Subject: Robot arms for our teaching labs

Hello,

We run robotics classrooms in technical colleges. The machines stay ours, and our own technicians repair them. We need a servo-driven desktop robot arm with six axes and a gripper, so that students learn the motions of a full-size industrial arm. We would take 2,000 a year.

The arm picks up dry wooden blocks, 20 to 40 mm wide and up to 150 g, from the bench and stacks them. It must do this up to 350 mm from the centre on which it turns, and swing through at least 150 degrees. Moves take a few seconds, with rests between. A clear screen stands 550 mm from that centre; nothing may reach it.

Each bench has a pad 120 mm square for the foot, with four M3 threaded inserts on a rectangle of 55 x 82 mm. The 55 mm varies by up to 5 mm from bench to bench. The rooms are dry and heated. Technicians carry the arms in class sets, so one may weigh 1.2 kg at most, without its controller.

The controller is ours and must ride on the arm. It is built on either an Arduino Uno or a Raspberry Pi, with their standard mounting holes. It gives hobby-servo pulses on three-pin plugs at 2.54 mm pitch, and one fused rail of 6 V and 20 A.

Students will stall the arm and push it about, so drives will wear out. A technician must be able to change any one of them in the classroom with hand tools, within 30 minutes, using a replacement from the open market.

We take it that you have the usual machining, sheet metal, welding, plastics and printing in house or close by, and suppliers for castings, extrusions, gears, springs, bearings and finishing.

Regards,
Equipment manager, teaching labs

## Design

**What 150 g at arm's length asks**

The block must be lifted 350 mm from the waist's axis. I set the shoulder 43 mm forward of that axis and 81.5 mm above the bench. The upper arm is 131 mm long, and the wrist's pitch axis lies 158 mm along the forearm and 19 mm across from the elbow. With the elbow as open as it goes, that puts the wrist 273 mm from the shoulder, and the grip is about 128 mm further. At 350 mm the claw can then still come down steeply on a block. Fully stretched, the grip is about 43 + 273 + 128 = 444 mm out.

That pose sizes the drives. The links beyond the shoulder weigh about 0.59 kg, centred about 0.2 m out: 0.59 x 9.81 x 0.2 = 1.16 N m. The block adds 0.15 x 9.81 x 0.4 = 0.59 N m. The shoulder needs 1.75 N m.

**One servo, eight times**

The rail and plugs call for hobby servos. The standard size MG996R stalls at 1.08 N m and 2.5 A; I count half that torque, 0.54 N m, as what it can hold. Eight at stall draw 20 A, which is all the rail has. One type throughout means one spare to carry.

A single servo can't lift the shoulder's 1.75 N m. A larger one could, but would be a second spare. Two standard servos, one outside each cheek of the turret, stall at 2.16 N m. Their own bearings carry the arm. The near servo's centre screw locates it; the far spline has no screw and floats in its horn, which takes up width errors.

**A waist that doesn't tip**

At full stretch the waist sees the shoulder's 1.75 N m plus 0.74 kg x 9.81 x 0.043 m, about 2.1 N m of tilt. Hung on the servo's spline, the turret would put all of that into a 5.9 mm shaft. Two radial bearings spaced up a post would carry it, but would raise the shoulder. I use one flat thrust bearing, 30 x 47 x 11 mm.

A thrust bearing only pushes. On its ball circle, 19.25 mm in radius, the arm's own weight of about 10 N resists just 0.2 N m, so the turret must be pulled down. A hub on the foot holds a cup through a small ball bearing, 20 x 27 x 4 mm, and the cup's flange presses a disc spring onto the turret's floor. The spring gives 120 to 155 N over the bearings' height tolerances: 120 x 0.01925 = 2.3 N m at the least, before the weight helps. The lengths of hub and cup set the spring, so assembly needs no adjustment.

The waist servo stands upside down with its horn on the fixed hub. Its plate is kept from turning by two standoffs, so the shaft carries torque only. Stretched and loaded, the arm has an inertia of about 0.075 kg m², so 0.54 N m gives 7 rad/s² and a half turn in about 1.3 s.

**An elbow that is strongest when stretched**

With the forearm level the elbow needs about 1.0 N m: 0.15 x 9.81 x 0.29 = 0.43 for the block, and an estimated 0.55 for the links. A servo on the elbow's axis would give 1.08 N m at stall everywhere, and could hold only half the need.

Instead the servo sits inside the upper arm and works through a 26.5 mm crank and a 60.5 mm link onto a pin 30.5 mm from the elbow. At the open end the link's lever is 25.3 mm about the elbow and 8.8 mm about the crank, so torque is multiplied by 2.9. It falls to 0.97 when fully folded, which leaves 1.05 N m at stall. The price is travel: 110 degrees, and the forearm never comes nearer than 46 degrees to straight.

**Forearm and wrist**

The forearm is an aluminium tube, 22.225 mm across with a 1.2 mm wall. Its roll servo sits behind the elbow and drives a plug in the tube's lower end. An acetal bush in the elbow housing steadies the tube and lets it stay as extruded, without turning its outside.

The wrist's pitch needs 0.15 x 9.81 x 0.13 = 0.19 N m for the block and about 0.13 for claw and cradle. That is 0.32 of the 0.54 N m it can hold. Forearm roll sees the same when the claw points sideways. Wrist roll sees far less, as the grip is only 13 mm off its axis.

**Two fingers from one servo**

Sliding jaws stay parallel but need guides, which collect dirt and bind. I pivot the fingers 28 mm apart on two meshing sectors, module 2.5, so one servo closes both. The gripping faces are parallel at about 22 mm and splay by 7 to 10 degrees each on a 40 mm block, which costs some grip. The tips lie 71 mm from the pivots: 0.54 / (2 x 0.071) = 3.8 N a finger. To hold 1.47 N on two faces takes a friction of 0.19, which dry wood on the serrated edges should give.

**Sheet, bar and tube for 2,000 a year**

Moulds for so many structural shapes would be hard to justify at this volume, and any change would mean a new tool. Sixteen pieces are 5052-H32 sheet, 1.9 mm thick, cut by laser and bent where needed at an inside radius of 1.9 mm, then anodised. One thickness lets them share stock and bend tools. Holes near bends are set back so that nuts sit flat. The finger leaves are different: eight an arm makes 16,000 a year, enough for a progressive die.

Hub and cup are turned from 6061-T6 and stay bare, because their diameters are bearing fits. The plugs are turned too, and the tube is sawn and bored only at its ends. Elbow, linkage and wrist turn on five flanged ball bearings, 3 x 8 x 4 mm, screwed to clinched standoffs, with no loose shims; the idler finger has a sixth on a spacer.

**Leads and controller**

A shelf behind the shoulder turns with the turret, so no servo lead crosses the waist; only the controller's supply does. It has holes for both boards. Five leads run in a lower wrap and three in an upper one, with slack loops inside the upper arm and behind the claw's servo. The roll servo needs a 500 mm lead, and the three wrist plugs need 500 mm extensions to reach the shelf. Three such leads are packed with each arm and plugged in when the controller is mounted.

**Building it and changing a servo**

The waist goes together first, from the foot up. The upper arm is hung between the cheeks, then come the finished forearm, the linkage, the cradle with its two servos, and the finished claw.

The far shoulder servo comes off after its four ear screws; the near one's centre screw is then reached with a 2 mm key through the empty window and the far horn's centre hole. The elbow servo leaves through an opening in the back plate. For the roll servo the fork comes off the tube, and a long driver goes down through the tube to the centre screw. The waist servo's centre screw is driven from below, so the arm has to come off the bench.

**Against the brief**

- 150 g: within stall at the shoulder when still, 1.75 of 2.16 N m. Not shown at the elbow: 1.0 of at least 1.05 N m is too close for estimated weights without friction. Both must be worked out before release, and the linkage's ratio raised if they use up the rest. With the elbow folded and forearm and claw both level, that leaves almost nothing to move with, so lifts must avoid that pose; the rest is to be tested in motion.
- 350 mm reach: met, 444 mm at full stretch. On the bench, with the grip 20 mm up and 30 degrees off vertical below the wrist, the wrist is 248 mm from the shoulder, of 273 possible.
- Swing of 150 degrees: met, 180.
- Screen at 550 mm: met by the arm itself, fingertips stay within 470 mm. A held block may stick out 80 mm past them; the buyer must tell us how long the blocks are.
- Blocks of 20 to 40 mm: the tips open to about 125 mm; grip to be tested.
- Stacking: open, as the tube's play alone can shift a block by up to 6 mm. The whole placing error has to be worked out, and the tube turned to size and the bush fitted closer if 20 mm blocks can't bear it.
- Pad and inserts: met, the foot is 79 x 99 mm, with slots 15 mm long.
- 1.2 kg: met on estimate. The arm's rating of 925 g is too low and must be corrected: the links with all fittings add up to about 1.01 kg, and the extension leads, at some 10 g each, make it 1.04. To be weighed.
- Controller, plugs and rail: met, with the three extension leads packed with each arm; nothing to spare at 20 A.
- Servo change in 30 minutes: hand tools suffice; the time is to be tested. A market spare for the forearm's roll must have the 500 mm lead or an extension.
- Stalling by students: missed, until each servo has overcurrent protection of its own.
- 2,000 a year: the processes suit it.

Some weak spots stay open. Stretched out, the shoulder works above what it can hold for long, and so does the elbow with the forearm level, unless it is almost fully open. The arm must rest close in, with the forearm steep. Students won't always see to that, and a servo stalled at 2.5 A turns 6 x 2.5 = 15 W into heat without ever blowing the rail's 20 A fuse, so it could burn someone. Before release, each servo needs overcurrent protection of its own that passes lifts of a few seconds but cuts off any lasting overload, stalled or not. The model doesn't have it. A resettable fuse of some 0.2 ohm in each lead would be simple, but on top of the servo's 6 / 2.5 = 2.4 ohm it takes 8% off the stall torque, which leaves the elbow 0.97 N m for its 1.0. Still to be worked out are a cut-off that drops less voltage, its current and delay, and how it stops both shoulder servos together, so that neither is left with the whole arm. There is no brake: without power it sinks, perhaps onto a hand. How hard it presses must be calculated, and a brake or balancing spring added at the shoulder if that can hurt. It tips unless screwed down. Above about two thirds of the waist's full tilt, the rearmost balls lose their load; the disc spring must press harder unless the bearing proves to stand this. The tube's 0.1 to 0.45 mm of play, over some 23 mm between horn and bush, becomes 1 to 6 mm at the claw. Four servos and the crank have screws tapped into 1.9 mm sheet, so technicians must keep to 0.8 N m for M4 and 0.5 N m for M3. The service sheet packed with each arm gives these limits and asks for a torque screwdriver.

design.py (build123d, millimetres) builds the pieces and their assembly, and ends with product, the parts list, where each made piece names the folder of its shop programs. Its other words: bodies: what moves as one, the first standing still; joins: how the copies of a body hold; joints: a tree, each at 0 in the pose drawn; flexible: thin and springy; loops: pins that close a linkage; couples: gears, screws, belts and cables; cables: drawn only; order: each copy with the way it comes from, and how far; show: about six seconds of the product at work; stands: false if it is held, hung or bolted down; mounted: what a wall, door or bench holds; yearly: how many are made in a year; spec: the ratings, loads, sizes and flows of such a product; drives: what moves each axis; tools: tool points with their payload. Part 1 of 2:

FILE: design.py
"""Desktop robot arm: six axes and a claw, eight MG996R servos, black anodised sheet aluminium."""
from math import acos, atan2, cos, degrees, hypot, pi, radians, sin, tan

from build123d import *


# Sheet and holes
T = 1.9
BEND_R = T
BEND = BEND_R + T
M3, M4 = 3, 4  # tapped straight into the sheet at the crank and at four servos: screws with a locking patch, drawn up to 0.5 and 0.8 N m only
M3_CLOSE, M3_CLEAR, M4_CLEAR = 3.1, 3.2, 4.3
CLINCH_HOLE, CLINCH_EDGE = 4.2, 4.8  # for self-clinching M3 nuts and standoffs
RELIEF = 2

# Standard-size servo, MG996R, 40.7 x 19.7 x 42.9: origin on the shaft in the plane of the ears' tops, +x to the near end
SERVO_L, SERVO_W, SERVO_H, SERVO_MID = 40.7, 19.7, 42.9, -10
EAR_L, EAR_W, EAR_T, EAR_HEIGHT, EAR_HOLE, EAR_SLIT = 54, 18.6, 2.5, 26.8, 4.4, 2.4
SERVO_BOTTOM, SERVO_TOP, SERVO_STEP, SERVO_BOSS = -EAR_HEIGHT - EAR_T, 5.7, 7.7, 10
EAR_PITCH = (49, 10)
CASE_SCREW_PITCH, CASE_SCREW_SINK = (36, 15.2), 1.7
LEAD_EXIT = (14.75, 0, SERVO_BOTTOM + 5)
SPLINE_D, SPLINE_ROOT, SPLINE_TEETH, SPLINE_TOP = 5.9, 5.4, 25, SERVO_BOTTOM + SERVO_H
WINDOW_PLAY = 0.25
HORN_D, HORN_T, HORN_H, HORN_WEB, HORN_HUB, HORN_PCD = 20, 2.2, 5, 2, 8.2, 14
HORN_TOP = SPLINE_TOP + HORN_WEB  # every horn seats on the end of its spline
HORN_EYE = 6.4  # room for the centre screw's head

# Flanged ball bearing F693ZZ, 3 x 8 x 4
PIVOT_D, PIVOT_W, PIVOT_FLANGE_D, PIVOT_FLANGE_T = 8, 4, 9.5, 0.9
PIVOT_SEAT = 7.99  # reamed; any tighter would bind the balls
PIVOT_PROUD = PIVOT_W - PIVOT_FLANGE_T - T
PIVOT_POST = 4  # the arm's inner rings are screwed onto self-clinching M3 standoffs of this length
PIVOT_GAP = PIVOT_PROUD + PIVOT_POST - T  # between the two sheets of a pivot
NUT_H, M4_NUT_H, WASHER_D, WASHER_T = 2.4, 3.2, 7, 0.5
SPACER_D, LEAF_SPACER = 5, 4

# Thrust ball bearing 51106, 30 x 47 x 11
THRUST_BORE, THRUST_D, THRUST_H, RACE_T, BALL_D, BALLS = 30, 47, 11, 3.2, 5.5, 17

# Counter bearing 6704ZZ, 20 x 27 x 4, inside the thrust bearing
COUNTER_BORE, COUNTER_D, COUNTER_W, COUNTER_LANDS = 20, 27, 4, (22.2, 25.4)

# Ball-bearing disc spring 46.5 x 30.5 x 0.6, free height 1.5: about 150 N as drawn. Both bearings' heights have minus tolerances,
# so over a lot it stands 0.8 to 1.2 high and gives 120 to 155 N
SPRING_D, SPRING_BORE, SPRING_T, SPRING_FREE, SPRING_FITTED = 46.5, 30.5, 0.6, 1.5, 0.75

# Foot
FOOT_H, FOOT_HALF, TOE_HALF, TOE_L = 23.5, 31, 49.5, 79
FOOT_TOP_X = (-31, 25.5)
TOE_SLOT, TOE_SLOT_PITCH, TOE_NOTCH = (15, 4), (55, 82), (31, 4.5)  # four M3 screws hold it to the table

# Turret
ARM_GAP = 27
ARM_HALF = ARM_GAP / 2 + T
TURRET_HALF = ARM_HALF + HORN_TOP
TURRET_Z, TURRET_X = FOOT_H + THRUST_H, (-36.5, 33)
SHOULDER_X, SHOULDER_Z, CHEEK_R, CHEEK_SLOPE = -43, 81.5, 22.5, 48
SHELF_Z, SHELF_X, SHELF_HALF, SHELF_FLANGE_X = 57, (17, 112.5), 28, 43.5
SHELF_EDGE = 18.5  # the waist servo and its screws pass it when they are changed
SHELF_SCREWS = [(20.5, 49.8), (28.5, 49.8)]
BOARD_HOLE = 2.8
UNO_HOLES = [(46.8, 9.3), (46.8, -18.6), (98.9, -23.7), (97.6, 24.6)]  # Arduino Uno, hung under the shelf by M3
PI_PITCH = (58, 49)  # Raspberry Pi, on top, by M2.5
SPARE_HOLES = [(22.6, 9.3), (22.6, -9.3), (54, -3.5), (54, -18.6), (80, 0), (100.2, 0), (97.8, 9.3), (97.8, -18.6)]

# Waist: the hub's head holds the cup down through the counter bearing, and the cup's flange presses the turret onto the thrust bearing
# through the disc spring. The races stay shut up to 2.5 to 3 N m of tilt (2.1 at full reach with the payload); the servo only turns
STANDOFF_L, STANDOFFS = 12, [(-30, side * 15.5) for side in (1, -1)]
WAIST_PLATE_X, WAIST_PLATE_TAPER, WAIST_PLATE_HALF, WAIST_PLATE_NOSE = (-40.5, 20.5), (-24, -12), 20, 13.5
WAIST_PLATE_HOLE = 3.6  # the servo finds its centre on the horn before the plate's screws are drawn up
WAIST_Z = TURRET_Z + STANDOFF_L + T
HUB_H, HUB_HEAD_D, HUB_HEAD_T, HUB_CHAMFER = WAIST_Z - HORN_TOP - FOOT_H, 22, 2, 0.4
COUNTER_Z = FOOT_H + HUB_H - HUB_HEAD_T - COUNTER_W
CUP_D, CUP_HOLE, CUP_FLANGE_D, CUP_FLANGE_T, CUP_CHAMFER = THRUST_BORE - 0.05, THRUST_BORE + 0.2, 34, 1.5, 0.4
CUP_SEAT, CUP_MOUTH, CUP_LIP_D, CUP_LIP_T = COUNTER_D - 0.01, COUNTER_D + 0.3, 24.5, 2
CUP_NECK = TURRET_Z + T + SPRING_FITTED - COUNTER_Z  # from lip to flange: this length sets the spring

# Upper arm: x across it, y along it from the shoulder
ARM_L, ARM_LEAN = 131, 25
ELBOW_SERVO = (4, 76)
ARM_POSTS = [(-15, 21.5), (-13.7, 95.5), (10, 120)]
POST_AF = 4.7
CRANK_L, LINK_L, LINK_BOW, LINK_W, EYE_R = 26.5, 60.5, 5.8, 6, 6
CRANK_Y = HORN_TOP + ARM_GAP / 2  # the crank's inner face
LINK_Y = CRANK_Y - PIVOT_GAP - T

# Elbow housing: origin on the pivot, z along the tube
FOREARM_LEAN = 21
HOUSING_HALF = ARM_HALF + PIVOT_GAP + T
HOUSING_TOP, HOUSING_X = 12.5, (9, 31)
LINK_PIN = (-1.8, -30.5)
SEAT_Z, SEAT_FLANGE_X = -28.4, (4, 25)
SEAT_SCREWS = [(9, -21.4), (20, -21.4)]
TUBE_X, TUBE_D, TUBE_WALL = 19, 22.225, 1.2  # 7/8 inch tube
BUSH_SEAT, BUSH_FLANGE_D, BUSH_FLANGE_T, BUSH_L = 24.5, 27, 0.8, 4.5
BUSH_BORE, BUSH_D, BUSH_CHAMFER = 22.5, BUSH_SEAT + 0.01, 0.3  # snug in its reamed seat; the tube is left as extruded, within 0.15, and runs with 0.1 to 0.45 of play
BARB_D, BARB_Z, BARB_LEAD = BUSH_SEAT + 0.6, T + 0.2, (0.55, 2)  # snaps in under the housing's top
PLUG_L, PLUG_COLLAR, PLUG_PLAY, PLUG_SCREW_Z = 14, 1.5, 0.05, 9
TUBE_BORE, TUBE_BORE_L, TUBE_CHAMFER = 20, PLUG_L, 0.3  # both ends are bored for the plugs

# Wrist
FORK_Z, FORK_H, FORK_W, FORK_HALF, FORK_AXIS = 113, 65, 30.5, 26.5, 45
TUBE_L = FORK_Z - SEAT_Z - HORN_TOP - 2 * PLUG_COLLAR
CRADLE_FAR, CRADLE_NEAR = FORK_HALF - HORN_TOP, -(FORK_HALF - T - PIVOT_GAP)
CRADLE_HALF, CRADLE_Y = (CRADLE_FAR - CRADLE_NEAR) / 2, (CRADLE_FAR + CRADLE_NEAR) / 2
CRADLE_X, CRADLE_CHEEK_W, CRADLE_PIVOT = (-40.5, 18), 27, (-27, -23.5)
FOREARM_ROLL, WRIST_PITCH, WRIST_ROLL = 45, -120, 20

# Claw: x across it, -y toward the fingertips, z out of its face
CLAW_FACE = 25
CLAW_HORN_Z = CLAW_FACE - T
CLAW_POST = 10
CLAW_PLATE_Z = CLAW_HORN_Z - HORN_TOP + WASHER_T + CLAW_POST  # the plate's back
IDLER_SPACER = CLAW_HORN_Z - PIVOT_PROUD - CLAW_PLATE_Z - T
EYELET_D, EYELET_L = EAR_HOLE - 0.1, EAR_T - 0.1  # eyelets centre the servo's ears on the posts: the sectors' pivots stay within 0.2 of their span
TAB_X, TAB_W, TAB_L, TAB_SCREW = 19.7, 12, 11, 6.5  # screw set clear of the bend
MODULE, TEETH, SHIFT, TOOTH_W, ROOT_R, PRESSURE_ANGLE = 2.5, 11, 0.1, 4, 11, 20  # backlash 0.1 to 0.45, contact ratio over 1.1
TIP_CROWN = 0.3
DRIVE_PIVOT, PIVOT_SPAN = (12.5, -25.7), 28
IDLER_PIVOT = (DRIVE_PIVOT[0] - PIVOT_SPAN, DRIVE_PIVOT[1])
FINGER_BOLTS, FINGER_SCREW = [(1.8, -25), (-1.6, -53)], (3, -32.3)
LEAVES, LEAF_PITCH, LEAF_R, SERRATION = 4, T + LEAF_SPACER, 1, 1.8

LOW = (Align.CENTER, Align.CENTER, Align.MIN)
HIGH = (Align.CENTER, Align.CENTER, Align.MAX)


# Sketches that several pieces share
def outline(*corners):
    """A polygon through corners (x, y) or (x, y, radius)."""
    points = [c[:2] for c in corners]
    if sum(a[0] * b[1] - a[1] * b[0] for a, b in zip(points, points[1:] + points[:1])) < 0:
        points.reverse()
    with BuildSketch() as sketch:
        Polygon(*points, align=None)
        for x, y, radius in (c for c in corners if len(c) == 3):
            fillet(sketch.vertices().sort_by_distance((x, y, 0))[0], radius)
    return sketch.sketch


def symmetric(*corners):
    """An outline from its half on the side of +y."""
    return outline(*corners, *[(x, -y, *rest) for x, y, *rest in reversed(corners)])


def polar(radius, angle, about=(0, 0)):
    return about[0] + radius * cos(radians(angle)), about[1] + radius * sin(radians(angle))


def tangent(point, centre, radius, side):
    """Where a line from the point touches the circle; side 1 or -1."""
    dx, dy = point[0] - centre[0], point[1] - centre[1]
    return polar(radius, degrees(atan2(dy, dx) + side * acos(radius / hypot(dx, dy))), centre)


def bend(x_span, y, z, up):
    """A right-angle bend along x on the side of -y: outer faces at y and z, its leg going up (1) or down (-1)."""
    with BuildPart() as corner:
        with BuildSketch(Plane.YZ.offset(x_span[0])):
            with Locations((y + BEND, z + up * BEND)):
                Circle(BEND)
                Circle(BEND_R, mode=Mode.SUBTRACT)
                Rectangle(BEND, BEND, align=(Align.MAX, Align.MAX if up > 0 else Align.MIN), mode=Mode.INTERSECT)
        extrude(amount=x_span[1] - x_span[0])
    return corner.part


EAR_HOLES = [(SERVO_MID + i * EAR_PITCH[0] / 2, j * EAR_PITCH[1] / 2) for i in (1, -1) for j in (1, -1)]
HORN_HOLES = [polar(HORN_PCD / 2, 90 * k) for k in range(4)]


def servo_window(hole):
    """Window, rib notches and four holes for a standard-size servo."""
    with BuildSketch() as sketch:
        with Locations((SERVO_MID, 0)):
            RectangleRounded(SERVO_L + 2 * WINDOW_PLAY, SERVO_W + 2 * WINDOW_PLAY, 0.6)
            SlotOverall(EAR_PITCH[0] + 3, 2.2)
        with Locations(*EAR_HOLES):
            Circle(hole / 2)
    return sketch.sketch


def horn_pattern(hole=M3_CLEAR, eye=HORN_EYE):
    """Four holes on a circle of 14 and the centre hole, for a 25T disc horn."""
    with BuildSketch() as sketch:
        Circle(eye / 2)
        with Locations(*HORN_HOLES):
            Circle(hole / 2)
    return sketch.sketch


# Made pieces
def make_foot():
    rear, front = FOOT_TOP_X
    half, wall_top, toe_root = TOE_L / 2, FOOT_H - BEND, FOOT_HALF + BEND_R
    with BuildPart() as foot:
        with BuildSketch(Plane.XY.offset(FOOT_H - T)):
            add(symmetric((rear, FOOT_HALF - BEND), (front, FOOT_HALF - BEND), (front, 22, 1), (29, 19, 2)))
            add(horn_pattern(), mode=Mode.SUBTRACT)
        extrude(amount=T)
        with BuildSketch(Plane.XZ.offset(FOOT_HALF - T)):
            add(outline((-half, BEND), (half, BEND), (half, 7, 1.5), (36, 9, 1.5), (33.5, 7.3, 1), (26.7, 16, 1),
                        (28, wall_top, 1), (-34, wall_top, 2), (-half, 8, 4)))
            with Locations((11.5, 15), (19.5, 15)):
                Circle(M4_CLEAR / 2, mode=Mode.SUBTRACT)
        extrude(amount=T)
        with BuildSketch():
            notch, floor = TOE_NOTCH[0] / 2, TOE_NOTCH[1] - TOE_HALF
            add(outline((-half, -toe_root), (-half, -TOE_HALF, 6), (-notch, -TOE_HALF, 2), (-notch, floor, 1),
                        (notch, floor, 1), (notch, -TOE_HALF, 2), (half, -TOE_HALF, 2), (half, -toe_root)))
            with Locations(*[(side * TOE_SLOT_PITCH[0] / 2, -TOE_SLOT_PITCH[1] / 2) for side in (1, -1)]):
                SlotOverall(*TOE_SLOT, mode=Mode.SUBTRACT)
        extrude(amount=T)
        add(bend(FOOT_TOP_X, -FOOT_HALF, FOOT_H, -1))
        add(Rot(0, 0, 180) * bend((-half, half), FOOT_HALF - T, 0, 1))
        mirror(about=Plane.XZ)
    return foot.part


def make_waist_hub():
    """Carries the horn, and holds the counter bearing's inner ring under its head"""
    with BuildPart() as hub:
        Cylinder(COUNTER_BORE / 2, HUB_H, align=LOW)
        chamfer(hub.edges().sort_by(Axis.Z)[0], HUB_CHAMFER)
        with Locations((0, 0, HUB_H)):
            Cylinder(HUB_HEAD_D / 2, HUB_HEAD_T, align=HIGH)
        with BuildSketch():
            add(horn_pattern())
        extrude(amount=HUB_H, mode=Mode.SUBTRACT)
    return hub.part


def make_waist_cup():
    """Hangs through the turret's floor and centres the upper race; the counter bearing's outer ring lies on its lip, at z = 0"""
    top = CUP_NECK + CUP_FLANGE_T
    with BuildPart() as cup:
        with BuildSketch(Plane.XZ):
            add(outline((CUP_LIP_D / 2, -CUP_LIP_T), (CUP_D / 2 - CUP_CHAMFER, -CUP_LIP_T), (CUP_D / 2, CUP_CHAMFER - CUP_LIP_T), (CUP_D / 2, CUP_NECK),
                        (CUP_FLANGE_D / 2, CUP_NECK), (CUP_FLANGE_D / 2, top), (CUP_MOUTH / 2 + CUP_CHAMFER, top), (CUP_MOUTH / 2, top - CUP_CHAMFER),
                        (CUP_MOUTH / 2, COUNTER_W + 1), (CUP_SEAT / 2, COUNTER_W), (CUP_SEAT / 2, 0), (CUP_LIP_D / 2, 0)))
        revolve(axis=Axis.Z)
    return cup.part


def make_waist_plate():
    """Torque arm: two standoffs at its tail keep the waist servo's case from turning, and its nose rides with the shaft"""
    (tail, nose), (wide, narrow) = WAIST_PLATE_X, WAIST_PLATE_TAPER
    with BuildPart() as plate:
        with BuildSketch():
            add(symmetric((tail, WAIST_PLATE_HALF, 4), (wide, WAIST_PLATE_HALF, 6), (narrow, WAIST_PLATE_NOSE, 6), (nose, WAIST_PLATE_NOSE, 3)))
            add(servo_window(M4_CLEAR), mode=Mode.SUBTRACT)
            with Locations(*STANDOFFS):
                Circle(WAIST_PLATE_HOLE / 2, mode=Mode.SUBTRACT)
        extrude(amount=T)
    return plate.part


def make_turret():
    shoulder, root = (SHOULDER_X, SHOULDER_Z), TURRET_Z + BEND
    toe, lug = (TURRET_X[0], root), (-22, 93)
    with BuildPart() as turret:
        with BuildSketch(Plane.XY.offset(TURRET_Z)):
            add(symmetric(*[(x, TURRET_HALF - BEND) for x in TURRET_X]))
            Circle(CUP_HOLE / 2, mode=Mode.SUBTRACT)
            with Locations(*STANDOFFS):
                Circle(CLINCH_HOLE / 2, mode=Mode.SUBTRACT)
        extrude(amount=T)
        with BuildSketch(Plane.XZ.offset(TURRET_HALF - T)):
            add(outline(toe, (TURRET_X[1], root), (TURRET_X[1], 56, 2), (22, 56, 1), (21.5, 62, 2), (10, 62, 3),
                        (-0.5, 71.5, 1), (0, 76, 2), (-20, 94.5, 1.5), (*lug, 0.8),
                        tangent(lug, shoulder, CHEEK_R, 1), shoulder, tangent(toe, shoulder, CHEEK_R, -1)))
            with Locations(shoulder):
                Circle(CHEEK_R)
                add(servo_window(M4_CLEAR), rotation=180 - CHEEK_SLOPE, mode=Mode.SUBTRACT)
            with Locations((-13, 80.7)):
                SlotOverall(21, 3.5, rotation=-43, mode=Mode.SUBTRACT)
            with Locations((1.3, 63), (14.7, 55.5)):
                Circle(M4_CLEAR / 2, mode=Mode.SUBTRACT)
            with Locations(*SHELF_SCREWS):
                Circle(M3_CLEAR / 2, mode=Mode.SUBTRACT)
        extrude(amount=T)
        add(bend(TURRET_X, -TURRET_HALF, TURRET_Z, 1))
        mirror(about=Plane.XZ)
    return turret.part


def make_shelf():
    (rear, end), half = SHELF_X, TURRET_HALF - T
    root, gap = SHELF_Z - BEND, SHELF_FLANGE_X + RELIEF
    lug, low = (v - CLINCH_EDGE for v in SHELF_SCREWS[0])
    with BuildPart() as shelf:
        with BuildSketch(Plane.XY.offset(SHELF_Z - T)):
            add(symmetric((SHELF_EDGE, half - 2 * BEND, 3), (rear, half - BEND), (gap, half - BEND), (gap, SHELF_HALF, 1), (end, SHELF_HALF, 2)))
            with Locations((SHELF_FLANGE_X + RELIEF / 2, 0)):
                with GridLocations(0, 2 * (half - BEND), 1, 2):
                    Circle(RELIEF / 2, mode=Mode.SUBTRACT)
        extrude(amount=T)
        with BuildSketch(Plane.XZ.offset(half - T)):
            add(outline((rear, root), (lug, root - 2, 2), (lug, low, 3), (32, low, 3), (SHELF_FLANGE_X, 51, 1), (SHELF_FLANGE_X, root)))
            with Locations(*SHELF_SCREWS):
                Circle(CLINCH_HOLE / 2, mode=Mode.SUBTRACT)
        extrude(amount=T)
        add(bend((rear, SHELF_FLANGE_X), -half, SHELF_Z, -1))
        mirror(about=Plane.XZ)
        with BuildSketch(Plane.XY.offset(SHELF_Z)):
            with Locations((65.5, 0)):
                Circle(7.5)
            with Locations(*UNO_HOLES):
                Circle(M3_CLEAR / 2)
            with Locations(*SPARE_HOLES):
                Circle(BOARD_HOLE / 2)
            with Locations((79.5, 0)):
                with GridLocations(*PI_PITCH, 2, 2):
                    Circle(BOARD_HOLE / 2)
        extrude(amount=-T, mode=Mode.SUBTRACT)
    return shelf.part


def arm_blank():
    """What both plates of the upper arm share."""
    shoulder, elbow, heel_r, tip_r = (0, 0), (0, ARM_L), 15, 8.5
    first, last, notch, knee = (-20.3, 24), (12.3, 30), (-16.5, 102.5), (14.3, 121)
    with BuildSketch() as sketch:
        add(outline(shoulder, tangent(first, shoulder, heel_r, 1), (*first, 40), (-18.7, 103, 0.8), (*notch, 0.8),
                    tangent(notch, elbow, tip_r, -1), elbow, tangent(knee, elbow, tip_r, 1), (*knee, 5), (20, 96, 20),
                    (20.5, 80, 30), (17, 60, 20), (12.3, 45, 20), (*last, 20), tangent(last, shoulder, heel_r, -1)))
        Circle(heel_r)
        with Locations(elbow):
            Circle(tip_r)
        add(horn_pattern(), mode=Mode.SUBTRACT)
        with Locations(elbow):
            Circle(CLINCH_HOLE / 2, mode=Mode.SUBTRACT)
        with Locations(*ARM_POSTS):
            Circle(M3_CLEAR / 2, mode=Mode.SUBTRACT)
        with Locations((-2, 43.5)):
            RectangleRounded(14, 22, 5, mode=Mode.SUBTRACT)
    return sketch.sketch


def make_drive_plate():
    with BuildPart() as plate:
        with BuildSketch():
            add(arm_blank())
            with Locations(ELBOW_SERVO):
                add(servo_window(M4), rotation=-90, mode=Mode.SUBTRACT)
        extrude(amount=T)
    return plate.part


def make_back_plate():
    with BuildPart() as plate:
        with BuildSketch():
            add(arm_blank())
            with Locations((ELBOW_SERVO[0], ELBOW_SERVO[1] - SERVO_MID)):  # the elbow's servo goes in and out here, ears and all
                RectangleRounded(SERVO_W + 1, EAR_L + 3, 2, mode=Mode.SUBTRACT)
            with Locations((0, ELBOW_SERVO[1] - 19)):  # way for its lead
                RectangleRounded(16, 18, 5, mode=Mode.SUBTRACT)
        extrude(amount=T)
    return plate.part


def make_crank():
    with BuildPart() as crank:
        with BuildSketch():
            Circle(HORN_D / 2 + 0.5)
            with Locations((CRANK_L, 0)):
                Circle(EYE_R + 0.5)
            Rectangle(CRANK_L, 10, align=(Align.MIN, Align.CENTER))
            fillet(vertices().filter_by(lambda v: abs(abs(v.Y) - 5) < 0.01), 6)
            add(horn_pattern(M3), mode=Mode.SUBTRACT)
            with Locations((CRANK_L, 0)):
                Circle(PIVOT_SEAT / 2, mode=Mode.SUBTRACT)
        extrude(amount=T)
    return crank.part


def make_link():
    half = LINK_W / 2
    with BuildPart() as link:
        with BuildSketch():
            with BuildLine():
                ThreePointArc((0, -half), (LINK_L / 2, -LINK_BOW - half), (LINK_L, -half))
                Line((LINK_L, -half), (LINK_L, half))
                ThreePointArc((LINK_L, half), (LINK_L / 2, half - LINK_BOW), (0, half))
                Line((0, half), (0, -half))
            make_face()
            with Locations((0, 0), (LINK_L, 0)):
                Circle(EYE_R)
            fillet(vertices().filter_by(lambda v: 2 < v.X < LINK_L - 2 and abs(v.Y) > 0.01), 6)
            Circle(CLINCH_HOLE / 2, mode=Mode.SUBTRACT)
            with Locations((LINK_L, 0)):
                Circle(PIVOT_SEAT / 2, mode=Mode.SUBTRACT)
        extrude(amount=T)
    return link.part


def make_elbow_housing():
    (left, right), root = HOUSING_X, HOUSING_TOP - BEND
    with BuildPart() as housing:
        with BuildSketch(Plane.XY.offset(HOUSING_TOP - T)):
            add(symmetric(*[(x, HOUSING_HALF - BEND) for x in HOUSING_X]))
            with Locations((TUBE_X, 0)):
                Circle(BUSH_SEAT / 2 + 2.5)
                Circle(BUSH_SEAT / 2, mode=Mode.SUBTRACT)
        extrude(amount=T)
        with BuildSketch(Plane.XZ.offset(HOUSING_HALF - T)):
            add(outline((left, root), (right, root), (right, -19, 5), (28, -25, 3), (28, -33.5, 2), (11, -33.5, 3), (5, -30, 2),
                        LINK_PIN, (-3.5, -25), (-3.5, -17, 6), (-12, 0, 2), (-11.5, 3, 2), (-2, 10.3, 6),
                        (left - RELIEF, 11.5, 0.8), (left - RELIEF, root)))
            with Locations(LINK_PIN):
                Circle(EYE_R)
                Circle(CLINCH_HOLE / 2, mode=Mode.SUBTRACT)
            with Locations((left - RELIEF / 2, root)):
                Circle(RELIEF / 2, mode=Mode.SUBTRACT)
            Circle(PIVOT_SEAT / 2, mode=Mode.SUBTRACT)
            with Locations((17, -7.5), (25, -7.5)):
                SlotOverall(19, 4, rotation=90, mode=Mode.SUBTRACT)
            with Locations((18, -30)):
                SlotOverall(12.5, 2.5, mode=Mode.SUBTRACT)
            with Locations((1.5, -15)):
                SlotOverall(7, 4, rotation=50, mode=Mode.SUBTRACT)
            with Locations(*SEAT_SCREWS):
                Circle(M3_CLEAR / 2, mode=Mode.SUBTRACT)
        extrude(amount=T)
        add(bend(HOUSING_X, -HOUSING_HALF, HOUSING_TOP, -1))
        mirror(about=Plane.XZ)
    return housing.part


def make_servo_seat():
    (left, right), half = SEAT_FLANGE_X, HOUSING_HALF - T
    root, top = SEAT_Z + BEND, SEAT_SCREWS[0][1] + CLINCH_EDGE
    with BuildPart() as seat:
        with BuildSketch(Plane.XY.offset(SEAT_Z)):
            add(symmetric((0, 11, 2), (left, half - BEND), (right, half - BEND), (right + 4, 12.5, 3), (58, 12.5, 2)))
            with Locations((TUBE_X, 0)):
                add(servo_window(M4), rotation=180, mode=Mode.SUBTRACT)
            with Locations(*[(TUBE_X - x, y) for x, y in EAR_HOLES[:2]]):  # the two screws inside the housing have nuts
                Circle(M4_CLEAR / 2, mode=Mode.SUBTRACT)
        extrude(amount=T)
        with BuildSketch(Plane.XZ.offset(half - T)):
            add(outline((left, root), (right, root), (right, top, 2), (left, top, 2)))
            with Locations(*SEAT_SCREWS):
                Circle(CLINCH_HOLE / 2, mode=Mode.SUBTRACT)
        extrude(amount=T)
        add(bend(SEAT_FLANGE_X, -half, SEAT_Z, 1))
        mirror(about=Plane.XZ)
    return seat.part


def make_tube_bush():
    with BuildPart() as bush:
        with Locations((0, 0, -BARB_Z)):
            Cylinder(BARB_D / 2, BUSH_L - BARB_Z, align=HIGH)
        chamfer(bush.edges().sort_by(Axis.Z)[0], *BARB_LEAD, reference=bush.faces().sort_by(Axis.Z)[0])
        Cylinder(BUSH_D / 2, BARB_Z, align=HIGH)
        Cylinder(BUSH_FLANGE_D / 2, BUSH_FLANGE_T, align=LOW)
        Hole(BUSH_BORE / 2)
        chamfer(bush.edges().filter_by(GeomType.CIRCLE).group_by(SortBy.RADIUS)[0], BUSH_CHAMFER)
    return bush.part


TUBE_HOLES = (PLUG_SCREW_Z - PLUG_COLLAR, TUBE_L - PLUG_SCREW_Z + PLUG_COLLAR)


def make_tube():
    with BuildPart() as tube:
        with BuildSketch():
            Circle(TUBE_D / 2)
            Circle(TUBE_D / 2 - TUBE_WALL, mode=Mode.SUBTRACT)
        extrude(amount=TUBE_L)
        with Locations(Rot(180, 0, 0), Pos(0, 0, TUBE_L)):
            Cylinder(TUBE_BORE / 2, TUBE_BORE_L, align=HIGH, mode=Mode.SUBTRACT)
            Cone(TUBE_BORE / 2, TUBE_BORE / 2 + TUBE_CHAMFER, TUBE_CHAMFER, align=HIGH, mode=Mode.SUBTRACT)
        with BuildSketch(Plane.YZ):
            with Locations(*[(0, z) for z in TUBE_HOLES]):
                Circle(M3_CLEAR / 2)
        extrude(amount=TUBE_D, both=True, mode=Mode.SUBTRACT)
    return tube.part


PLUG_D, PLUG_COLLAR_D, PLUG_LEAD = TUBE_BORE - PLUG_PLAY, 22, 0.6
PLUG_HOLES = HORN_HOLES[1::2]


def make_tube_plug():
    with BuildPart() as plug:
        Cylinder(PLUG_COLLAR_D / 2, PLUG_COLLAR, align=LOW)
        Cylinder(PLUG_D / 2, PLUG_L, align=LOW)
        chamfer(plug.edges().sort_by(Axis.Z)[-1], PLUG_LEAD)
        with BuildSketch():
            Circle(HORN_EYE / 2)
            with Locations(*PLUG_HOLES):
                Circle(M3 / 2)
        extrude(amount=PLUG_L, mode=Mode.SUBTRACT)
        with BuildSketch(Plane.YZ):
            with Locations((0, PLUG_SCREW_Z)):
                Circle(M3 / 2)
        extrude(amount=PLUG_D, both=True, mode=Mode.SUBTRACT)
    return plug.part


def make_wrist_fork():
    half = FORK_W / 2
    leg = outline((-half, BEND), (half, BEND), (half, FORK_H, 9), (-half, FORK_H, 9))
    with BuildPart() as fork:
        with BuildSketch():
            Rectangle(FORK_W, 2 * (FORK_HALF - BEND))
            with Locations(*PLUG_HOLES):
                Circle(M3_CLEAR / 2, mode=Mode.SUBTRACT)
        extrude(amount=T)
        add(bend((-half, half), -FORK_HALF, 0, 1))
        mirror(about=Plane.XZ)
        with BuildSketch(Plane.XZ.offset(FORK_HALF - T)):
            add(leg)
            with Locations((0, FORK_AXIS)):
                Circle(PIVOT_SEAT / 2, mode=Mode.SUBTRACT)
            with Locations((-6.2, 20.4), (6.2, 20.4)):
                SlotOverall(21.6, 5, rotation=90, mode=Mode.SUBTRACT)
        extrude(amount=T)
        with BuildSketch(Plane.XZ.offset(-FORK_HALF)):
            add(leg)
            with Locations((0, FORK_AXIS)):
                add(servo_window(M4), rotation=90, mode=Mode.SUBTRACT)
        extrude(amount=T)
    return fork.part


def make_wrist_cradle():
    (x, z), half = CRADLE_PIVOT, CRADLE_CHEEK_W / 2
    cheek = outline((x - half, T - BEND), (x + half, T - BEND), (x + half, z - 11, 10), (x - half, z - 11, 10))
    with BuildPart() as cradle:
        with BuildSketch():
            add(symmetric((CRADLE_X[0], CRADLE_HALF - BEND), (CRADLE_X[1], CRADLE_HALF - BEND, 1.5)))
            add(servo_window(M4), mode=Mode.SUBTRACT)
        extrude(amount=T)
        add(bend((x - half, x + half), -CRADLE_HALF, T, -1))
        mirror(about=Plane.XZ)
        with BuildSketch(Plane.XZ.offset(CRADLE_HALF - T)):
            add(cheek)
            with Locations(CRADLE_PIVOT):  # the four holes let a driver through to the horn's screws
                add(horn_pattern(4.6, CLINCH_HOLE), mode=Mode.SUBTRACT)
        extrude(amount=T)
        with BuildSketch(Plane.XZ.offset(-CRADLE_HALF)):
            add(cheek)
            with Locations(CRADLE_PIVOT):
                add(horn_pattern(), mode=Mode.SUBTRACT)
        extrude(amount=T)
    return cradle.part


def make_claw_bracket():
    face = CLAW_PLATE_Z + 2 * T
    root, inner, outer = BEND - face, TAB_X - TAB_W / 2, TAB_X + TAB_W / 2
    with BuildPart() as bracket:
        with BuildSketch():
            add(outline((-outer, root), (outer, root), (outer, -9, 3), (8, 11.5, 6), (-8, 11.5, 6), (-outer, -9, 3)))  # rear edge
            add(horn_pattern(), mode=Mode.SUBTRACT)
        extrude(amount=T)
        with BuildSketch(Plane.XZ.offset(face - T)):
            add(outline((inner, BEND), (outer, BEND), (outer, TAB_L, 3), (inner, TAB_L, 3)))
            with Locations((TAB_X, TAB_SCREW)):
                Circle(M3_CLEAR / 2, mode=Mode.SUBTRACT)
        extrude(amount=T)
        add(bend((inner, outer), -face, 0, 1))
        mirror(about=Plane.YZ)
    return bracket.part


CLAW_EARS = [(DRIVE_PIVOT[0] + x, DRIVE_PIVOT[1] + y) for x, y in EAR_HOLES]
TAB_SCREWS = [(side * TAB_X, -TAB_SCREW) for side in (1, -1)]


def make_claw_plate():
    inner, outer, top = TAB_X - TAB_W / 2, TAB_X + TAB_W / 2, 0.2 - BEND
    with BuildPart() as plate:
        with BuildSketch():
            add(outline((inner, top, 1), (outer, top, 1), (outer, -9, 2), (31, -16, 6), (31, -35, 3), (24, -39, 3), (12, -42, 3), (7, -45, 3),
                        (-9, -45, 3), (-15, -41, 3), (-30, -35, 3), (-30, -16, 6), (-outer, -9, 2), (-outer, top, 1), (-inner, top, 1),
                        (-inner, -12, 2), (inner, -12, 2)))
            with Locations(DRIVE_PIVOT):
                Circle(HORN_D / 2 + 0.5, mode=Mode.SUBTRACT)
            with Locations(IDLER_PIVOT, *CLAW_EARS):
                Circle(M3_CLOSE / 2, mode=Mode.SUBTRACT)
            with Locations(*TAB_SCREWS, (26, -14.7), (-25.5, -15.5), (-5.5, -40), (3, -40)):
                Circle(M3_CLEAR / 2, mode=Mode.SUBTRACT)
        extrude(amount=T)
    return plate.part


def tooth():
    """One involute tooth along +x, its flanks as arcs, with a round tip."""
    pitch_r = MODULE * TEETH / 2
    base_r, tip_r = pitch_r * cos(radians(PRESSURE_ANGLE)), pitch_r + MODULE * (1 + SHIFT)

    def flank(radius):
        angle, pressure = acos(base_r / radius), radians(PRESSURE_ANGLE)
        return polar(radius, degrees(TOOTH_W / 2 / pitch_r + tan(pressure) - pressure - tan(angle) + angle))

    base, middle, top = flank(base_r), flank((base_r + tip_r) / 2), flank(tip_r - TIP_CROWN)
    root = (base[0] * (ROOT_R - 1) / base_r, base[1] * (ROOT_R - 1) / base_r)
    with BuildSketch() as sketch:
        with BuildLine():
            Line(root, base)
            ThreePointArc(base, middle, top)
            mirror(about=Plane.XZ)
            ThreePointArc(top, (tip_r, 0), (top[0], -top[1]))
            Line(root, (root[0], -root[1]))
        make_face()
    return sketch.sketch


def sector_blank(first_tooth):
    """Six teeth, from first_tooth on, and the arm that carries a finger."""
    with BuildSketch() as sketch:
        Circle(ROOT_R)
        with PolarLocations(0, 6, first_tooth, 6 * 360 / TEETH):
            add(tooth())
        add(outline((-8.2, -5), (0, 0), (10.3, -2), (10.5, -8.5, 4), (12.7, -17, 4), (7.6, -36.7, 2), (-0.6, -38.2, 2)))
        with Locations((5.5, -17.3)):
            Circle(4.7, mode=Mode.SUBTRACT)
        with Locations(FINGER_BOLTS[0], FINGER_SCREW):
            Circle(M3_CLEAR / 2, mode=Mode.SUBTRACT)
    return sketch.sketch


def make_drive_sector():
    with BuildPart() as sector:
        with BuildSketch():
            add(sector_blank(180 - 4 * 360 / TEETH))
            add(horn_pattern(), rotation=45, mode=Mode.SUBTRACT)
        extrude(amount=T)
    return sector.part


def make_idler_sector():
    """Drawn like the drive sector, and turned over in the claw."""
    with BuildPart() as sector:
        with BuildSketch():
            add(sector_blank(180 - 4.5 * 360 / TEETH))
            Circle(PIVOT_SEAT / 2, mode=Mode.SUBTRACT)
        extrude(amount=T)
    return sector.part


def serration(start, end, teeth):
    """Rounded corners from one tooth's tip up to another's: tip, root, tip and so on."""
    steps = [k / (2 * teeth) for k in range(2 * teeth)]
    return [(start[0] + (end[0] - start[0]) * s + SERRATION * (k % 2), start[1] + (end[1] - start[1]) * s, LEAF_R) for k, s in enumerate(steps)]


LEAF_TIP, LEAF_KNUCKLE, LEAF_HOLLOW, LEAF_HEEL, LEAF_ROOT = (-9, -71), (-7.2, -50.5), (-3.2, -41), (-5.8, -32), (-4.5, -21.3)
LEAF_OUTLINE = [(6, LEAF_ROOT[1], 2), (6.8, -44.5, 6), (-2.3, -67.5, 3), (-7, -73, LEAF_R), *serration(LEAF_TIP, LEAF_KNUCKLE, 5),
                *serration(LEAF_KNUCKLE, LEAF_HOLLOW, 2), *serration(LEAF_HOLLOW, LEAF_HEEL, 2), *serration(LEAF_HEEL, LEAF_ROOT, 2), (*LEAF_ROOT, LEAF_R)]
LEAF_HOLES = [*FINGER_BOLTS, FINGER_SCREW, (2.5, -41), (-3.1, -60.4)]


def make_finger_leaf():
    with BuildPart() as leaf:
        with BuildSketch():
            add(outline(*LEAF_OUTLINE))
            with Locations(*LEAF_HOLES):
                Circle(M3_CLEAR / 2, mode=Mode.SUBTRACT)
        extrude(amount=T)
    return leaf.part


# Bought pieces
def spline():
    with BuildSketch() as sketch:
        Polygon(*[polar((SPLINE_D if k % 2 else SPLINE_ROOT) / 2, k * 180 / SPLINE_TEETH) for k in range(2 * SPLINE_TEETH)], align=None)
    return sketch.sketch


CASE_SCREWS = [(SERVO_MID + i * CASE_SCREW_PITCH[0] / 2, j * CASE_SCREW_PITCH[1] / 2) for i in (1, -1) for j in (1, -1)]


def make_servo_case():
    with BuildPart() as case:
        with BuildSketch(Plane.XY.offset(SERVO_BOTTOM)):
            with Locations((SERVO_MID, 0)):
                RectangleRounded(SERVO_L, SERVO_W, 1.5)
        extrude(amount=SERVO_TOP - SERVO_BOTTOM)
        chamfer(case.faces().sort_by(Axis.Z)[0].edges(), 0.9)
        chamfer(case.faces().sort_by(Axis.Z)[-1].edges(), 0.5)
        for seam in (SERVO_BOTTOM + 7, -EAR_T - 2):
            with BuildSketch(Plane.XY.offset(seam)):
                with Locations((SERVO_MID, 0)):
                    Rectangle(SERVO_L + 1, SERVO_W + 1)
                    RectangleRounded(SERVO_L - 0.4, SERVO_W - 0.4, 1.3, mode=Mode.SUBTRACT)
            extrude(amount=0.3, mode=Mode.SUBTRACT)
        with BuildSketch():
            with Locations((SERVO_MID, 0)):
                RectangleRounded(EAR_L, EAR_W, 1.5)
                with GridLocations(EAR_L, EAR_PITCH[1], 2, 2):
                    Rectangle(EAR_L - EAR_PITCH[0], EAR_SLIT, mode=Mode.SUBTRACT)
            with Locations(*EAR_HOLES):
                Circle(EAR_HOLE / 2, mode=Mode.SUBTRACT)
        extrude(amount=-EAR_T)
        with BuildSketch(Plane.XZ):
            ends = [(EAR_PITCH[0] / 2 + 1, 0), (SERVO_L / 2, 1.6)]
            add(outline(*[(SERVO_MID + x, z) for x, z in ends], *[(SERVO_MID - x, z) for x, z in reversed(ends)]))
        extrude(amount=0.7, both=True)
        with BuildSketch(Plane.XY.offset(SERVO_TOP)):
            add(symmetric((-22.5, 9, 1.5), (9, 9, 8.9)))
        extrude(amount=SERVO_STEP - SERVO_TOP)
        with Locations((0, 0, SERVO_STEP)):
            Cone(6.8, 6.2, SERVO_BOSS - SERVO_STEP, align=LOW)
        with Locations((-20.5, 0, SERVO_TOP)):
            Cylinder(5, 1.5, align=LOW)
        with BuildSketch(Plane.YZ.offset(LEAD_EXIT[0])):
            with Locations(LEAD_EXIT[1:]):
                RectangleRounded(5.8, 3.6, 1)
        extrude(amount=-5)
        with Locations((0, 0, SERVO_BOSS)):
            Hole(3.05, 8)
        with Locations(*[Pos(x, y, SERVO_BOTTOM) * Rot(180, 0, 0) for x, y in CASE_SCREWS]):
            CounterBoreHole(1, 1.9, CASE_SCREW_SINK, 22.5)
    return case.part


def make_servo_shaft():
    with BuildPart() as shaft:
        with Locations((0, 0, SERVO_BOSS - 8)):
            Cylinder(3, 8.3, align=LOW)
        with BuildSketch(Plane.XY.offset(SPLINE_TOP)):
            add(spline())
        extrude(amount=SERVO_BOSS - SPLINE_TOP)
        with Locations((0, 0, SPLINE_TOP)):
            Hole(M3 / 2, 6)
    return shaft.part


def make_horn(hole):
    """25T disc horn; its face is z = 0."""
    with BuildPart() as horn:
        Cylinder(HORN_D / 2, HORN_T, align=HIGH)
        Cylinder(HORN_HUB / 2, HORN_H, align=HIGH)
        with BuildSketch():
            add(horn_pattern(hole, M3_CLEAR))
        extrude(amount=-HORN_H, mode=Mode.SUBTRACT)
        with BuildSketch(Plane.XY.offset(-HORN_WEB)):
            add(spline())
        extrude(amount=-HORN_H, mode=Mode.SUBTRACT)
    return horn.part


def make_screw(head, d, length):
    """A cap, button or pan head screw."""
    across, high = {("cap", 3): (5.5, 3), ("cap", 4): (7, 4), ("button", 3): (5.7, 1.65),
                    ("pan", 2): (3.5, 1.6), ("pan", 3): (5.6, 2.4)}[head, d]
    with BuildPart() as screw:
        Cylinder(across / 2, high, align=LOW)
        fillet(screw.edges().sort_by(Axis.Z)[-1], high * {"cap": 0.1, "button": 0.85, "pan": 0.5}[head])
        Cylinder(d / 2, length, align=HIGH)
        with BuildSketch(Plane.XY.offset(high)):
            if head == "pan":
                Rectangle(d, d / 4)
                Rectangle(d / 4, d)
            else:
                RegularPolygon({"cap": d / 2 + 1, "button": d / 2 + 0.5}[head] / 2, 6, major_radius=False)
        extrude(amount=-0.55 * high, mode=Mode.SUBTRACT)
    return screw.part


def make_nut(flats, high, bore, sides=6):
    """A nut or a hexagon post."""
    with BuildPart() as nut:
        with BuildSketch():
            RegularPolygon(flats / 2, sides, major_radius=False, rotation=45 if sides == 4 else 0)
            Circle(bore / 2, mode=Mode.SUBTRACT)
        extrude(amount=high)
    return nut.part


def make_clinch_nut():
    with BuildPart() as nut:
        Cylinder(6.3 / 2, 1.5, align=LOW)
        Cylinder(CLINCH_HOLE / 2, 0.9, align=HIGH)
        Hole(M3 / 2)
    return nut.part


def make_eyelet():
    """The flange lies on z = 0."""
    with BuildPart() as eyelet:
        Cylinder(WASHER_D / 2, WASHER_T, align=LOW)
        Cylinder(EYELET_D / 2, EYELET_L, align=HIGH)
        Hole(M3_CLOSE / 2)
    return eyelet.part


def make_disc_spring():
    """As fitted: its rim lies on z = 0."""
    with BuildPart() as spring:
        with BuildSketch(Plane.XZ):
            add(outline((SPRING_D / 2, 0), (SPRING_D / 2, SPRING_T), (SPRING_BORE / 2, SPRING_FITTED), (SPRING_BORE / 2, SPRING_FITTED - SPRING_T)))
        revolve(axis=Axis.Z)
    return spring.part


def make_claw_post():
    with BuildPart() as post:
        with BuildSketch():
            RegularPolygon(POST_AF / 2, 6, major_radius=False)
        extrude(amount=CLAW_POST)
        Cylinder(M3 / 2, 6, align=HIGH)
        with Locations((0, 0, CLAW_POST)):
            Hole(M3 / 2, 7)
    return post.part


def make_ring(bore, outside, high):
    with BuildPart() as ring:
        Cylinder(outside / 2, high, align=LOW)
        Hole(bore / 2)
    return ring.part


def make_pivot_outer():
    """The flange lies on z = 0."""
    with BuildPart() as ring:
        Cylinder(PIVOT_FLANGE_D / 2, PIVOT_FLANGE_T, align=LOW)
        Cylinder(PIVOT_D / 2, PIVOT_W - PIVOT_FLANGE_T, align=HIGH)
        Hole(4.4 / 2)
        with Locations((0, 0, PIVOT_FLANGE_T), Pos(0, 0, PIVOT_FLANGE_T - PIVOT_W) * Rot(180, 0, 0)):
            Hole(6.8 / 2, 0.3)
    return ring.part


def make_counter_outer():
    """With its balls and its two sunk shields."""
    with BuildPart() as ring:
        Cylinder(COUNTER_D / 2, COUNTER_W, align=LOW)
        Hole(COUNTER_LANDS[0] / 2 + 0.05)
        with Locations((0, 0, COUNTER_W), Rot(180, 0, 0)):
            Hole(COUNTER_LANDS[1] / 2, 0.3)
    return ring.part


BALL_CIRCLE = (THRUST_BORE + THRUST_D) / 4


def make_race(bore, groove):
    with BuildPart() as race:
        Cylinder(THRUST_D / 2, RACE_T, align=LOW)
        chamfer(race.edges().filter_by(GeomType.CIRCLE), 0.5)
        Hole(bore / 2)
        with Locations((0, 0, THRUST_H / 2)):
            Torus(BALL_CIRCLE, groove / 2, mode=Mode.SUBTRACT)
    return race.part


def make_lower_race():
    with BuildPart() as race:
        add(make_race(THRUST_BORE + 2, BALL_D - 0.3))
        with BuildSketch(Plane.XY.offset(THRUST_H / 2)):
            Circle(THRUST_D / 2 - 0.3)
            Circle(THRUST_BORE / 2 + 0.5, mode=Mode.SUBTRACT)
        extrude(amount=0.9, both=True)
        with Locations((0, 0, THRUST_H / 2)):
            with PolarLocations(BALL_CIRCLE, BALLS):
                Sphere(BALL_D / 2)
    return race.part


PLUG_SIZE = (7.9, 2.6, 14)


def make_lead_plug():
    """JR plug, three sockets at 2.54; the lead enters at z = 0."""
    with BuildPart() as plug:
        Box(*PLUG_SIZE, align=LOW)
        chamfer(plug.edges().filter_by(Axis.Z).group_by(Axis.Y)[0], 0.6)
        with Locations((0, 0, PLUG_SIZE[2])):
            with GridLocations(2.54, 1, 3, 1):
                Box(1, 1, 6, align=HIGH, mode=Mode.SUBTRACT)
        with Locations((0, PLUG_SIZE[1] / 2, 9)):
            with GridLocations(2.54, 1, 3, 1):
                Box(1.6, 0.8, 3, mode=Mode.SUBTRACT)
    return plug.part


FLIP = Rot(180, 0, 0)
NEAR, FAR = Rot(90, 0, 0), Rot(-90, 0, 0)  # z toward -y, z toward +y


def up(z):
    return Pos(0, 0, z)


def near(point, y):
    """On a side face: at (x, z), y out on the near side, looking out."""
    return Pos(point[0], -y, point[1]) * NEAR


def far(point, y):
    return Pos(point[0], y, point[1]) * FAR


def spin(angle):
    return Rot(0, 0, angle)


def at(frame, x=0, y=0, z=0):
    return [round(v, 3) for v in (frame * Pos(x, y, z)).position]


def way(frame, x=0, y=0, z=1):
    return [round(v, 5) for v in (frame * Pos(x, y, z)).position - frame.position]


ARM = Pos(SHOULDER_X, 0, SHOULDER_Z) * Rot(0, ARM_LEAN, 0)
HOUSING = ARM * up(ARM_L) * Rot(0, -ARM_LEAN - FOREARM_LEAN, 0)
FOREARM = HOUSING * Pos(TUBE_X, 0, 0) * spin(FOREARM_ROLL)
FORK = FOREARM * up(FORK_Z)
CRADLE = FORK * Pos(0, CRADLE_Y, FORK_AXIS) * Rot(0, WRIST_PITCH, 0) * Pos(-CRADLE_PIVOT[0], 0, -CRADLE_PIVOT[1])
BRACKET = CRADLE * up(HORN_TOP) * spin(WRIST_ROLL)
CLAW = BRACKET * NEAR * spin(180)

# The elbow's linkage: the crank's pin lies where crank and link meet
CRANK_AXIS = at(ARM, ELBOW_SERVO[0], 0, ELBOW_SERVO[1])[::2]
ROCKER_PIN = at(HOUSING, LINK_PIN[0], 0, LINK_PIN[1])[::2]
SPAN = hypot(ROCKER_PIN[0] - CRANK_AXIS[0], ROCKER_PIN[1] - CRANK_AXIS[1])
CRANK_ANGLE = degrees(atan2(ROCKER_PIN[1] - CRANK_AXIS[1], ROCKER_PIN[0] - CRANK_AXIS[0]) - acos((CRANK_L**2 + SPAN**2 - LINK_L**2) / (2 * CRANK_L * SPAN)))
CRANK_PIN = polar(CRANK_L, CRANK_ANGLE, CRANK_AXIS)
CRANK = near(CRANK_AXIS, CRANK_Y) * spin(CRANK_ANGLE)
LINK = near(CRANK_PIN, LINK_Y) * spin(degrees(atan2(ROCKER_PIN[1] - CRANK_PIN[1], ROCKER_PIN[0] - CRANK_PIN[0])))

# The eight servos and their horns: waist, near shoulder, far shoulder, elbow, forearm roll, wrist pitch, wrist roll, claw
SERVOS = [
    up(WAIST_Z) * FLIP,
    far((SHOULDER_X, SHOULDER_Z), -TURRET_HALF) * spin(180 + CHEEK_SLOPE),
    near((SHOULDER_X, SHOULDER_Z), -TURRET_HALF) * spin(180 - CHEEK_SLOPE),
    ARM * near(ELBOW_SERVO, ARM_GAP / 2) * spin(-90),
    HOUSING * Pos(TUBE_X, 0, SEAT_Z) * spin(180),
    FORK * near((0, FORK_AXIS), -FORK_HALF) * spin(90),
    CRADLE,
    CLAW * Pos(*DRIVE_PIVOT, CLAW_HORN_Z - HORN_TOP),
]
HORNS = [
    SERVOS[0] * up(HORN_TOP),
    ARM * far((0, 0), -ARM_HALF),
    ARM * near((0, 0), -ARM_HALF),
    CRANK,
    FOREARM * up(SEAT_Z + HORN_TOP),
    CRADLE * near(CRADLE_PIVOT, -CRADLE_HALF),
    BRACKET,
    SERVOS[7] * up(HORN_TOP) * spin(45),
]
# Flanged bearings: elbow near and far, crank, link, wrist, idler sector
PIVOTS = [
    HOUSING * near((0, 0), HOUSING_HALF),
    HOUSING * far((0, 0), HOUSING_HALF),
    CRANK * Pos(CRANK_L, 0, T),
    LINK * Pos(LINK_L, 0, T),
    FORK * near((0, FORK_AXIS), FORK_HALF),
    CLAW * Pos(*IDLER_PIVOT, CLAW_FACE),
]
PIVOT_FRONT, PIVOT_BACK = PIVOT_FLANGE_T, PIVOT_FLANGE_T - PIVOT_W
# Bolts through two sheets: shelf, servo seat, claw plate
FRAME_BOLTS = [*[side(point, TURRET_HALF) for side in (near, far) for point in SHELF_SCREWS],
               *[HOUSING * side(point, HOUSING_HALF) for side in (near, far) for point in SEAT_SCREWS],
               *[CLAW * Pos(*point, CLAW_PLATE_Z + 2 * T) for point in TAB_SCREWS]]
FINGERS = [(CLAW * Pos(*DRIVE_PIVOT, CLAW_HORN_Z), 1), (CLAW * Pos(*IDLER_PIVOT, CLAW_HORN_Z), -1)]
FINGER_BACK = -T - (LEAVES - 1) * LEAF_PITCH


def plate_on(finger, z):
    """A sector or leaf with its back at z; the left finger's are turned over."""
    frame, side = finger
    return frame * up(z) if side > 0 else frame * up(z + T) * Rot(0, 180, 0)

def bolt_on(finger, point, z):
    return finger[0] * Pos(finger[1] * point[0], point[1], z)


def on_ears(servo, z):
    return [SERVOS[servo] * Pos(x, y, z) for x, y in EAR_HOLES]


def on_horn(servo, z, holes=HORN_HOLES):
    return [HORNS[servo] * Pos(x, y, z) for x, y in holes]


# Leads: three cores side by side, from each grommet through a spiral wrap to a plug.
CORE_D, CORES = 1.2, {-1: "#5a2c1c plastic", 0: "#d0301e plastic", 1: "#f08a1e plastic"}
LOWER_WRAP_D, UPPER_WRAP_D, LOWER_WRAP_PITCH, UPPER_WRAP_PITCH, SEAM_D = 8.5, 6.5, 11, 7, 0.6
CUFF_D, CUFF_L = 11, 9  # the lower wrap's first turn is doubled
LOWER_WRAP = [("turret", p) for p in ((19, 14, 73), (27, 25, 66.5), (34, 36, 60), (45, 50, 49), (57, 65, 38), (67, 81, 26))]
UPPER_WRAP = [("forearm", p) for p in ((-54, -20, 322), (-47, -23, 307), (-42, -26, 291), (-41, -28, 272), (-50, -30, 248), (-61, -32, 220), (-67, -34, 199))]


def on(body, *points):
    return [(body, p) for p in points]


def inside(body, frame, *points):
    """Stations in a link's own frame."""
    return on(body, *[at(frame, *p) for p in points])


def wrapped(wrap, layer):
    """One layer of a bundle."""
    return [(body, Vector(p) + Vector(0.9, 0, 0.45) * layer * CORE_D) for body, p in wrap]


def lead(servo, body, way_in, way_out, plug_way):
    """Stations (body, point, direction, across) of a lead, and the place of its plug."""
    frame = SERVOS[servo]
    stations = [(b, Vector(p)) for b, p in (*on(body, at(frame, *LEAD_EXIT)), *way_in, *way_out)]
    ways = [Vector(way(frame, 1, 0, 0)), *[(c[1] - b[1]).normalized() + (b[1] - a[1]).normalized() for a, b, c in zip(stations, stations[1:], stations[2:])], Vector(plug_way)]
    across, laid = Vector(way(frame, 0, 1, 0)), []
    for (b, point), direction in zip(stations, (w.normalized() for w in ways)):
        across = (across - direction * across.dot(direction)).normalized()
        laid.append((b, point, direction, across))
    return laid, Location(Plane(point, x_dir=across, z_dir=direction))


LEADS = [
    lead(0, "turret", on("turret", (22, -3, 75), (17, -7, 80), (5, -8, 80.5), (-8, -8, 84), (-14, -3, 90), (-7, 3, 90), (8, 7, 82)),
         wrapped(LOWER_WRAP, -2) + on("turret", (76, 94, 14), (83, 105, 19)), (-0.2, 0, 1)),
    lead(1, "turret", on("turret", (-53, -55, 101), (-40, -50, 111), (-22, -42, 111.5), (-4, -40, 107), (13, -34, 97), (17, -19, 86), (16, -3, 81)),
         wrapped(LOWER_WRAP, -1) + on("turret", (78, 100, 13), (88, 111, 8)), (0.4, 0.3, 0.85)),
    lead(2, "turret", on("turret", (-55, 53, 101), (-46, 42, 109), (-35, 28, 109), (-23, 21, 97), (-8, 21, 87), (8, 16, 81)),
         wrapped(LOWER_WRAP, 0) + on("turret", (80, 99, 13), (94, 113, 7)), (1, 0.3, 0)),
    # The elbow's lead makes a loop of slack by the shoulder, between the arm's plates
    lead(3, "upper arm", inside("upper arm", ARM, (2, 9, 52), (-5, 3, 44), (-6, 1, 33), (-5, 3, 22), (1, 7, 15), (8, 9, 23), (9, 9, 40), (11, 9, 50), (18, 9, 53))
         + on("turret", (-2, 9, 113), (5, 9, 96), (16, 12, 82)),
         wrapped(LOWER_WRAP, 1) + on("turret", (78, 90, 17), (90, 92, 14)), (1, 0.1, 0)),
    # The forearm roll's lead crosses the elbow on its axis, runs down between the arm's plates and makes a like loop
    lead(4, "elbow", inside("elbow", HOUSING, (-9, 1, -51), (-19, 3, -48), (-18, 7, -40), (-9, 7, -32), (-2, 7, -23), (4, 7, -16), (4, 7, -7))
         + inside("upper arm", ARM, (0, 7, 129), (-3, 7, 120), (-8, 7, 110), (-8.5, 6, 96), (-12, 1, 76), (-14, -5, 55), (-11, -6, 32), (-7, -6, 20),
                  (0, -6, 15), (7, -6, 23), (8, -5, 41), (11, -2, 54), (19, 2, 57))
         + on("turret", (-2, 4, 111), (4, 5, 94), (15, 9, 82)),
         wrapped(LOWER_WRAP, 2) + on("turret", (82, 93, 15), (102, 97, 11), (120, 100, 18)), (0.88, 0, 0.47)),
    lead(5, "forearm", on("forearm", (-71, 33, 362), (-76, 22, 356), (-72, 2, 343), (-62, -13, 331)),
         wrapped(UPPER_WRAP, 0) + on("forearm", (-71, -28, 192)), (0, 0, -1)),
    lead(6, "cradle", on("cradle", (-54, -19, 391), (-60, -15, 383), (-67, -12, 369)) + on("forearm", (-71, -12, 352), (-64, -15, 334)),
         wrapped(UPPER_WRAP, -1) + on("forearm", (-73, -35, 191), (-85, -34, 180), (-95, -34, 165)), (-0.65, 0, -0.76)),
    # The claw's lead makes a loop of slack behind its servo, which the wrist's pitch and roll draw out
    lead(7, "hand", inside("hand", SERVOS[7], (20.5, 0, -30), (14, -1, -36), (0, -1, -33), (-17, -1, -32), (-25, 0, -38.5), (-17, 1, -45), (-6, 2, -45),
                           (1.5, 4, -38.5), (-6, 6, -32), (-15, 8, -32), (-22, 15, -32), (-14, 22, -31))
         + on("forearm", (-57, -22, 331)),
         wrapped(UPPER_WRAP, 1) + on("forearm", (-68, -40, 194)), (0, 0, -1)),
]


def cores(stations):
    return [{"d": CORE_D, "finish": finish, "through": [[body, [round(v, 2) for v in point + across * k * CORE_D], [round(v, 3) for v in direction]]
                                                       for body, point, direction, across in stations]} for k, finish in CORES.items()]


def cable(d, finish, body, stations):
    return {"d": d, "finish": finish, "through": [[body, [round(v, 2) for v in point], [round(v, 3) for v in direction]] for point, direction in stations]}


def wrap(stations, d, pitch):
    """A spiral wrap: its sleeve, and the seam that winds round it."""
    body, points = stations[0][0], [Vector(p) for _, p in stations]
    ways = [(b - a).normalized() for a, b in zip([points[0], *points], [*points[1:], points[-1]])]
    path = Wire([Edge.make_bezier(a, a + u * (b - a).length / 3, b - v * (b - a).length / 3, b) for a, b, u, v in zip(points, points[1:], ways, ways[1:])])
    steps, seam = 4 * round(path.length / pitch), []
    for k in range(steps + 1):
        along = path % (k / steps)
        out = along.cross(Vector(1, 0, 0)).normalized().rotate(Axis((0, 0, 0), along), 90 * k) * d / 2
        seam.append((path @ (k / steps) + out, (along * pitch + along.cross(out) * 2 * pi).normalized()))
    return [cable(d, "clear", body, zip(points, ways)), cable(SEAM_D, "white plastic", body, seam)]


def cuff(stations):
    (body, mouth), (_, second) = stations[:2]
    along = (Vector(second) - Vector(mouth)).normalized()
    return cable(CUFF_D, "clear", body, [(Vector(mouth) + along * s, along) for s in (0, CUFF_L)])


if __name__ == "__main__":
    case, shaft, case_screw = make_servo_case(), make_servo_shaft(), make_screw("pan", 2, 20)
    tapped_horn, plain_horn = make_horn(M3), make_horn(M3_CLEAR)
    cap = {length: make_screw("cap", 3, length) for length in (6, 8, 12, 25)}
    button = {length: make_screw("button", 3, length) for length in (5, 6, 8)}
    pan = {length: make_screw("pan", 3, length) for length in (5, 6, 14, 22, 25)}
    ear_screw, nut, square_nut = make_screw("cap", 4, 8), make_nut(5.5, NUT_H, M3), make_nut(7, M4_NUT_H, M4, 4)
    arm_post, claw_post, clinch_nut = make_nut(POST_AF, ARM_GAP, M3), make_claw_post(), make_clinch_nut()
    standoff, pivot_post = (make_ring(M3, CLINCH_HOLE, high) for high in (STANDOFF_L, PIVOT_POST))
    eye_spacer, leaf_spacer = (make_ring(M3_CLEAR, SPACER_D, high) for high in (IDLER_SPACER, LEAF_SPACER))
    washer, eyelet = make_ring(M3_CLEAR, WASHER_D, WASHER_T), make_eyelet()
    pivot_outer, pivot_inner = make_pivot_outer(), make_ring(M3, 4.3, PIVOT_W)
    tube_plug, leaf, lead_plug = make_tube_plug(), make_finger_leaf(), make_lead_plug()
    assembly = Compound(children=[
        Location() * make_foot(),  # Foot-1
        up(FOOT_H) * make_waist_hub(),  # Waist hub-1
        up(FOOT_H) * make_lower_race(),  # Lower race-1
        up(TURRET_Z) * FLIP * make_race(THRUST_BORE, BALL_D + 0.04),  # Upper race-1
        up(COUNTER_Z) * make_waist_cup(),  # Waist cup-1
        up(COUNTER_Z) * make_counter_outer(),  # Counter outer ring-1
        up(COUNTER_Z) * make_ring(COUNTER_BORE, COUNTER_LANDS[0], COUNTER_W),  # Counter inner ring-1
        up(TURRET_Z + T) * make_disc_spring(),  # Disc spring-1
        up(WAIST_Z - T) * make_waist_plate(),  # Waist plate-1
        Location() * make_turret(),  # Turret-1
        Location() * make_shelf(),  # Shelf-1
        ARM * near((0, 0), ARM_GAP / 2) * make_drive_plate(),  # Drive plate-1
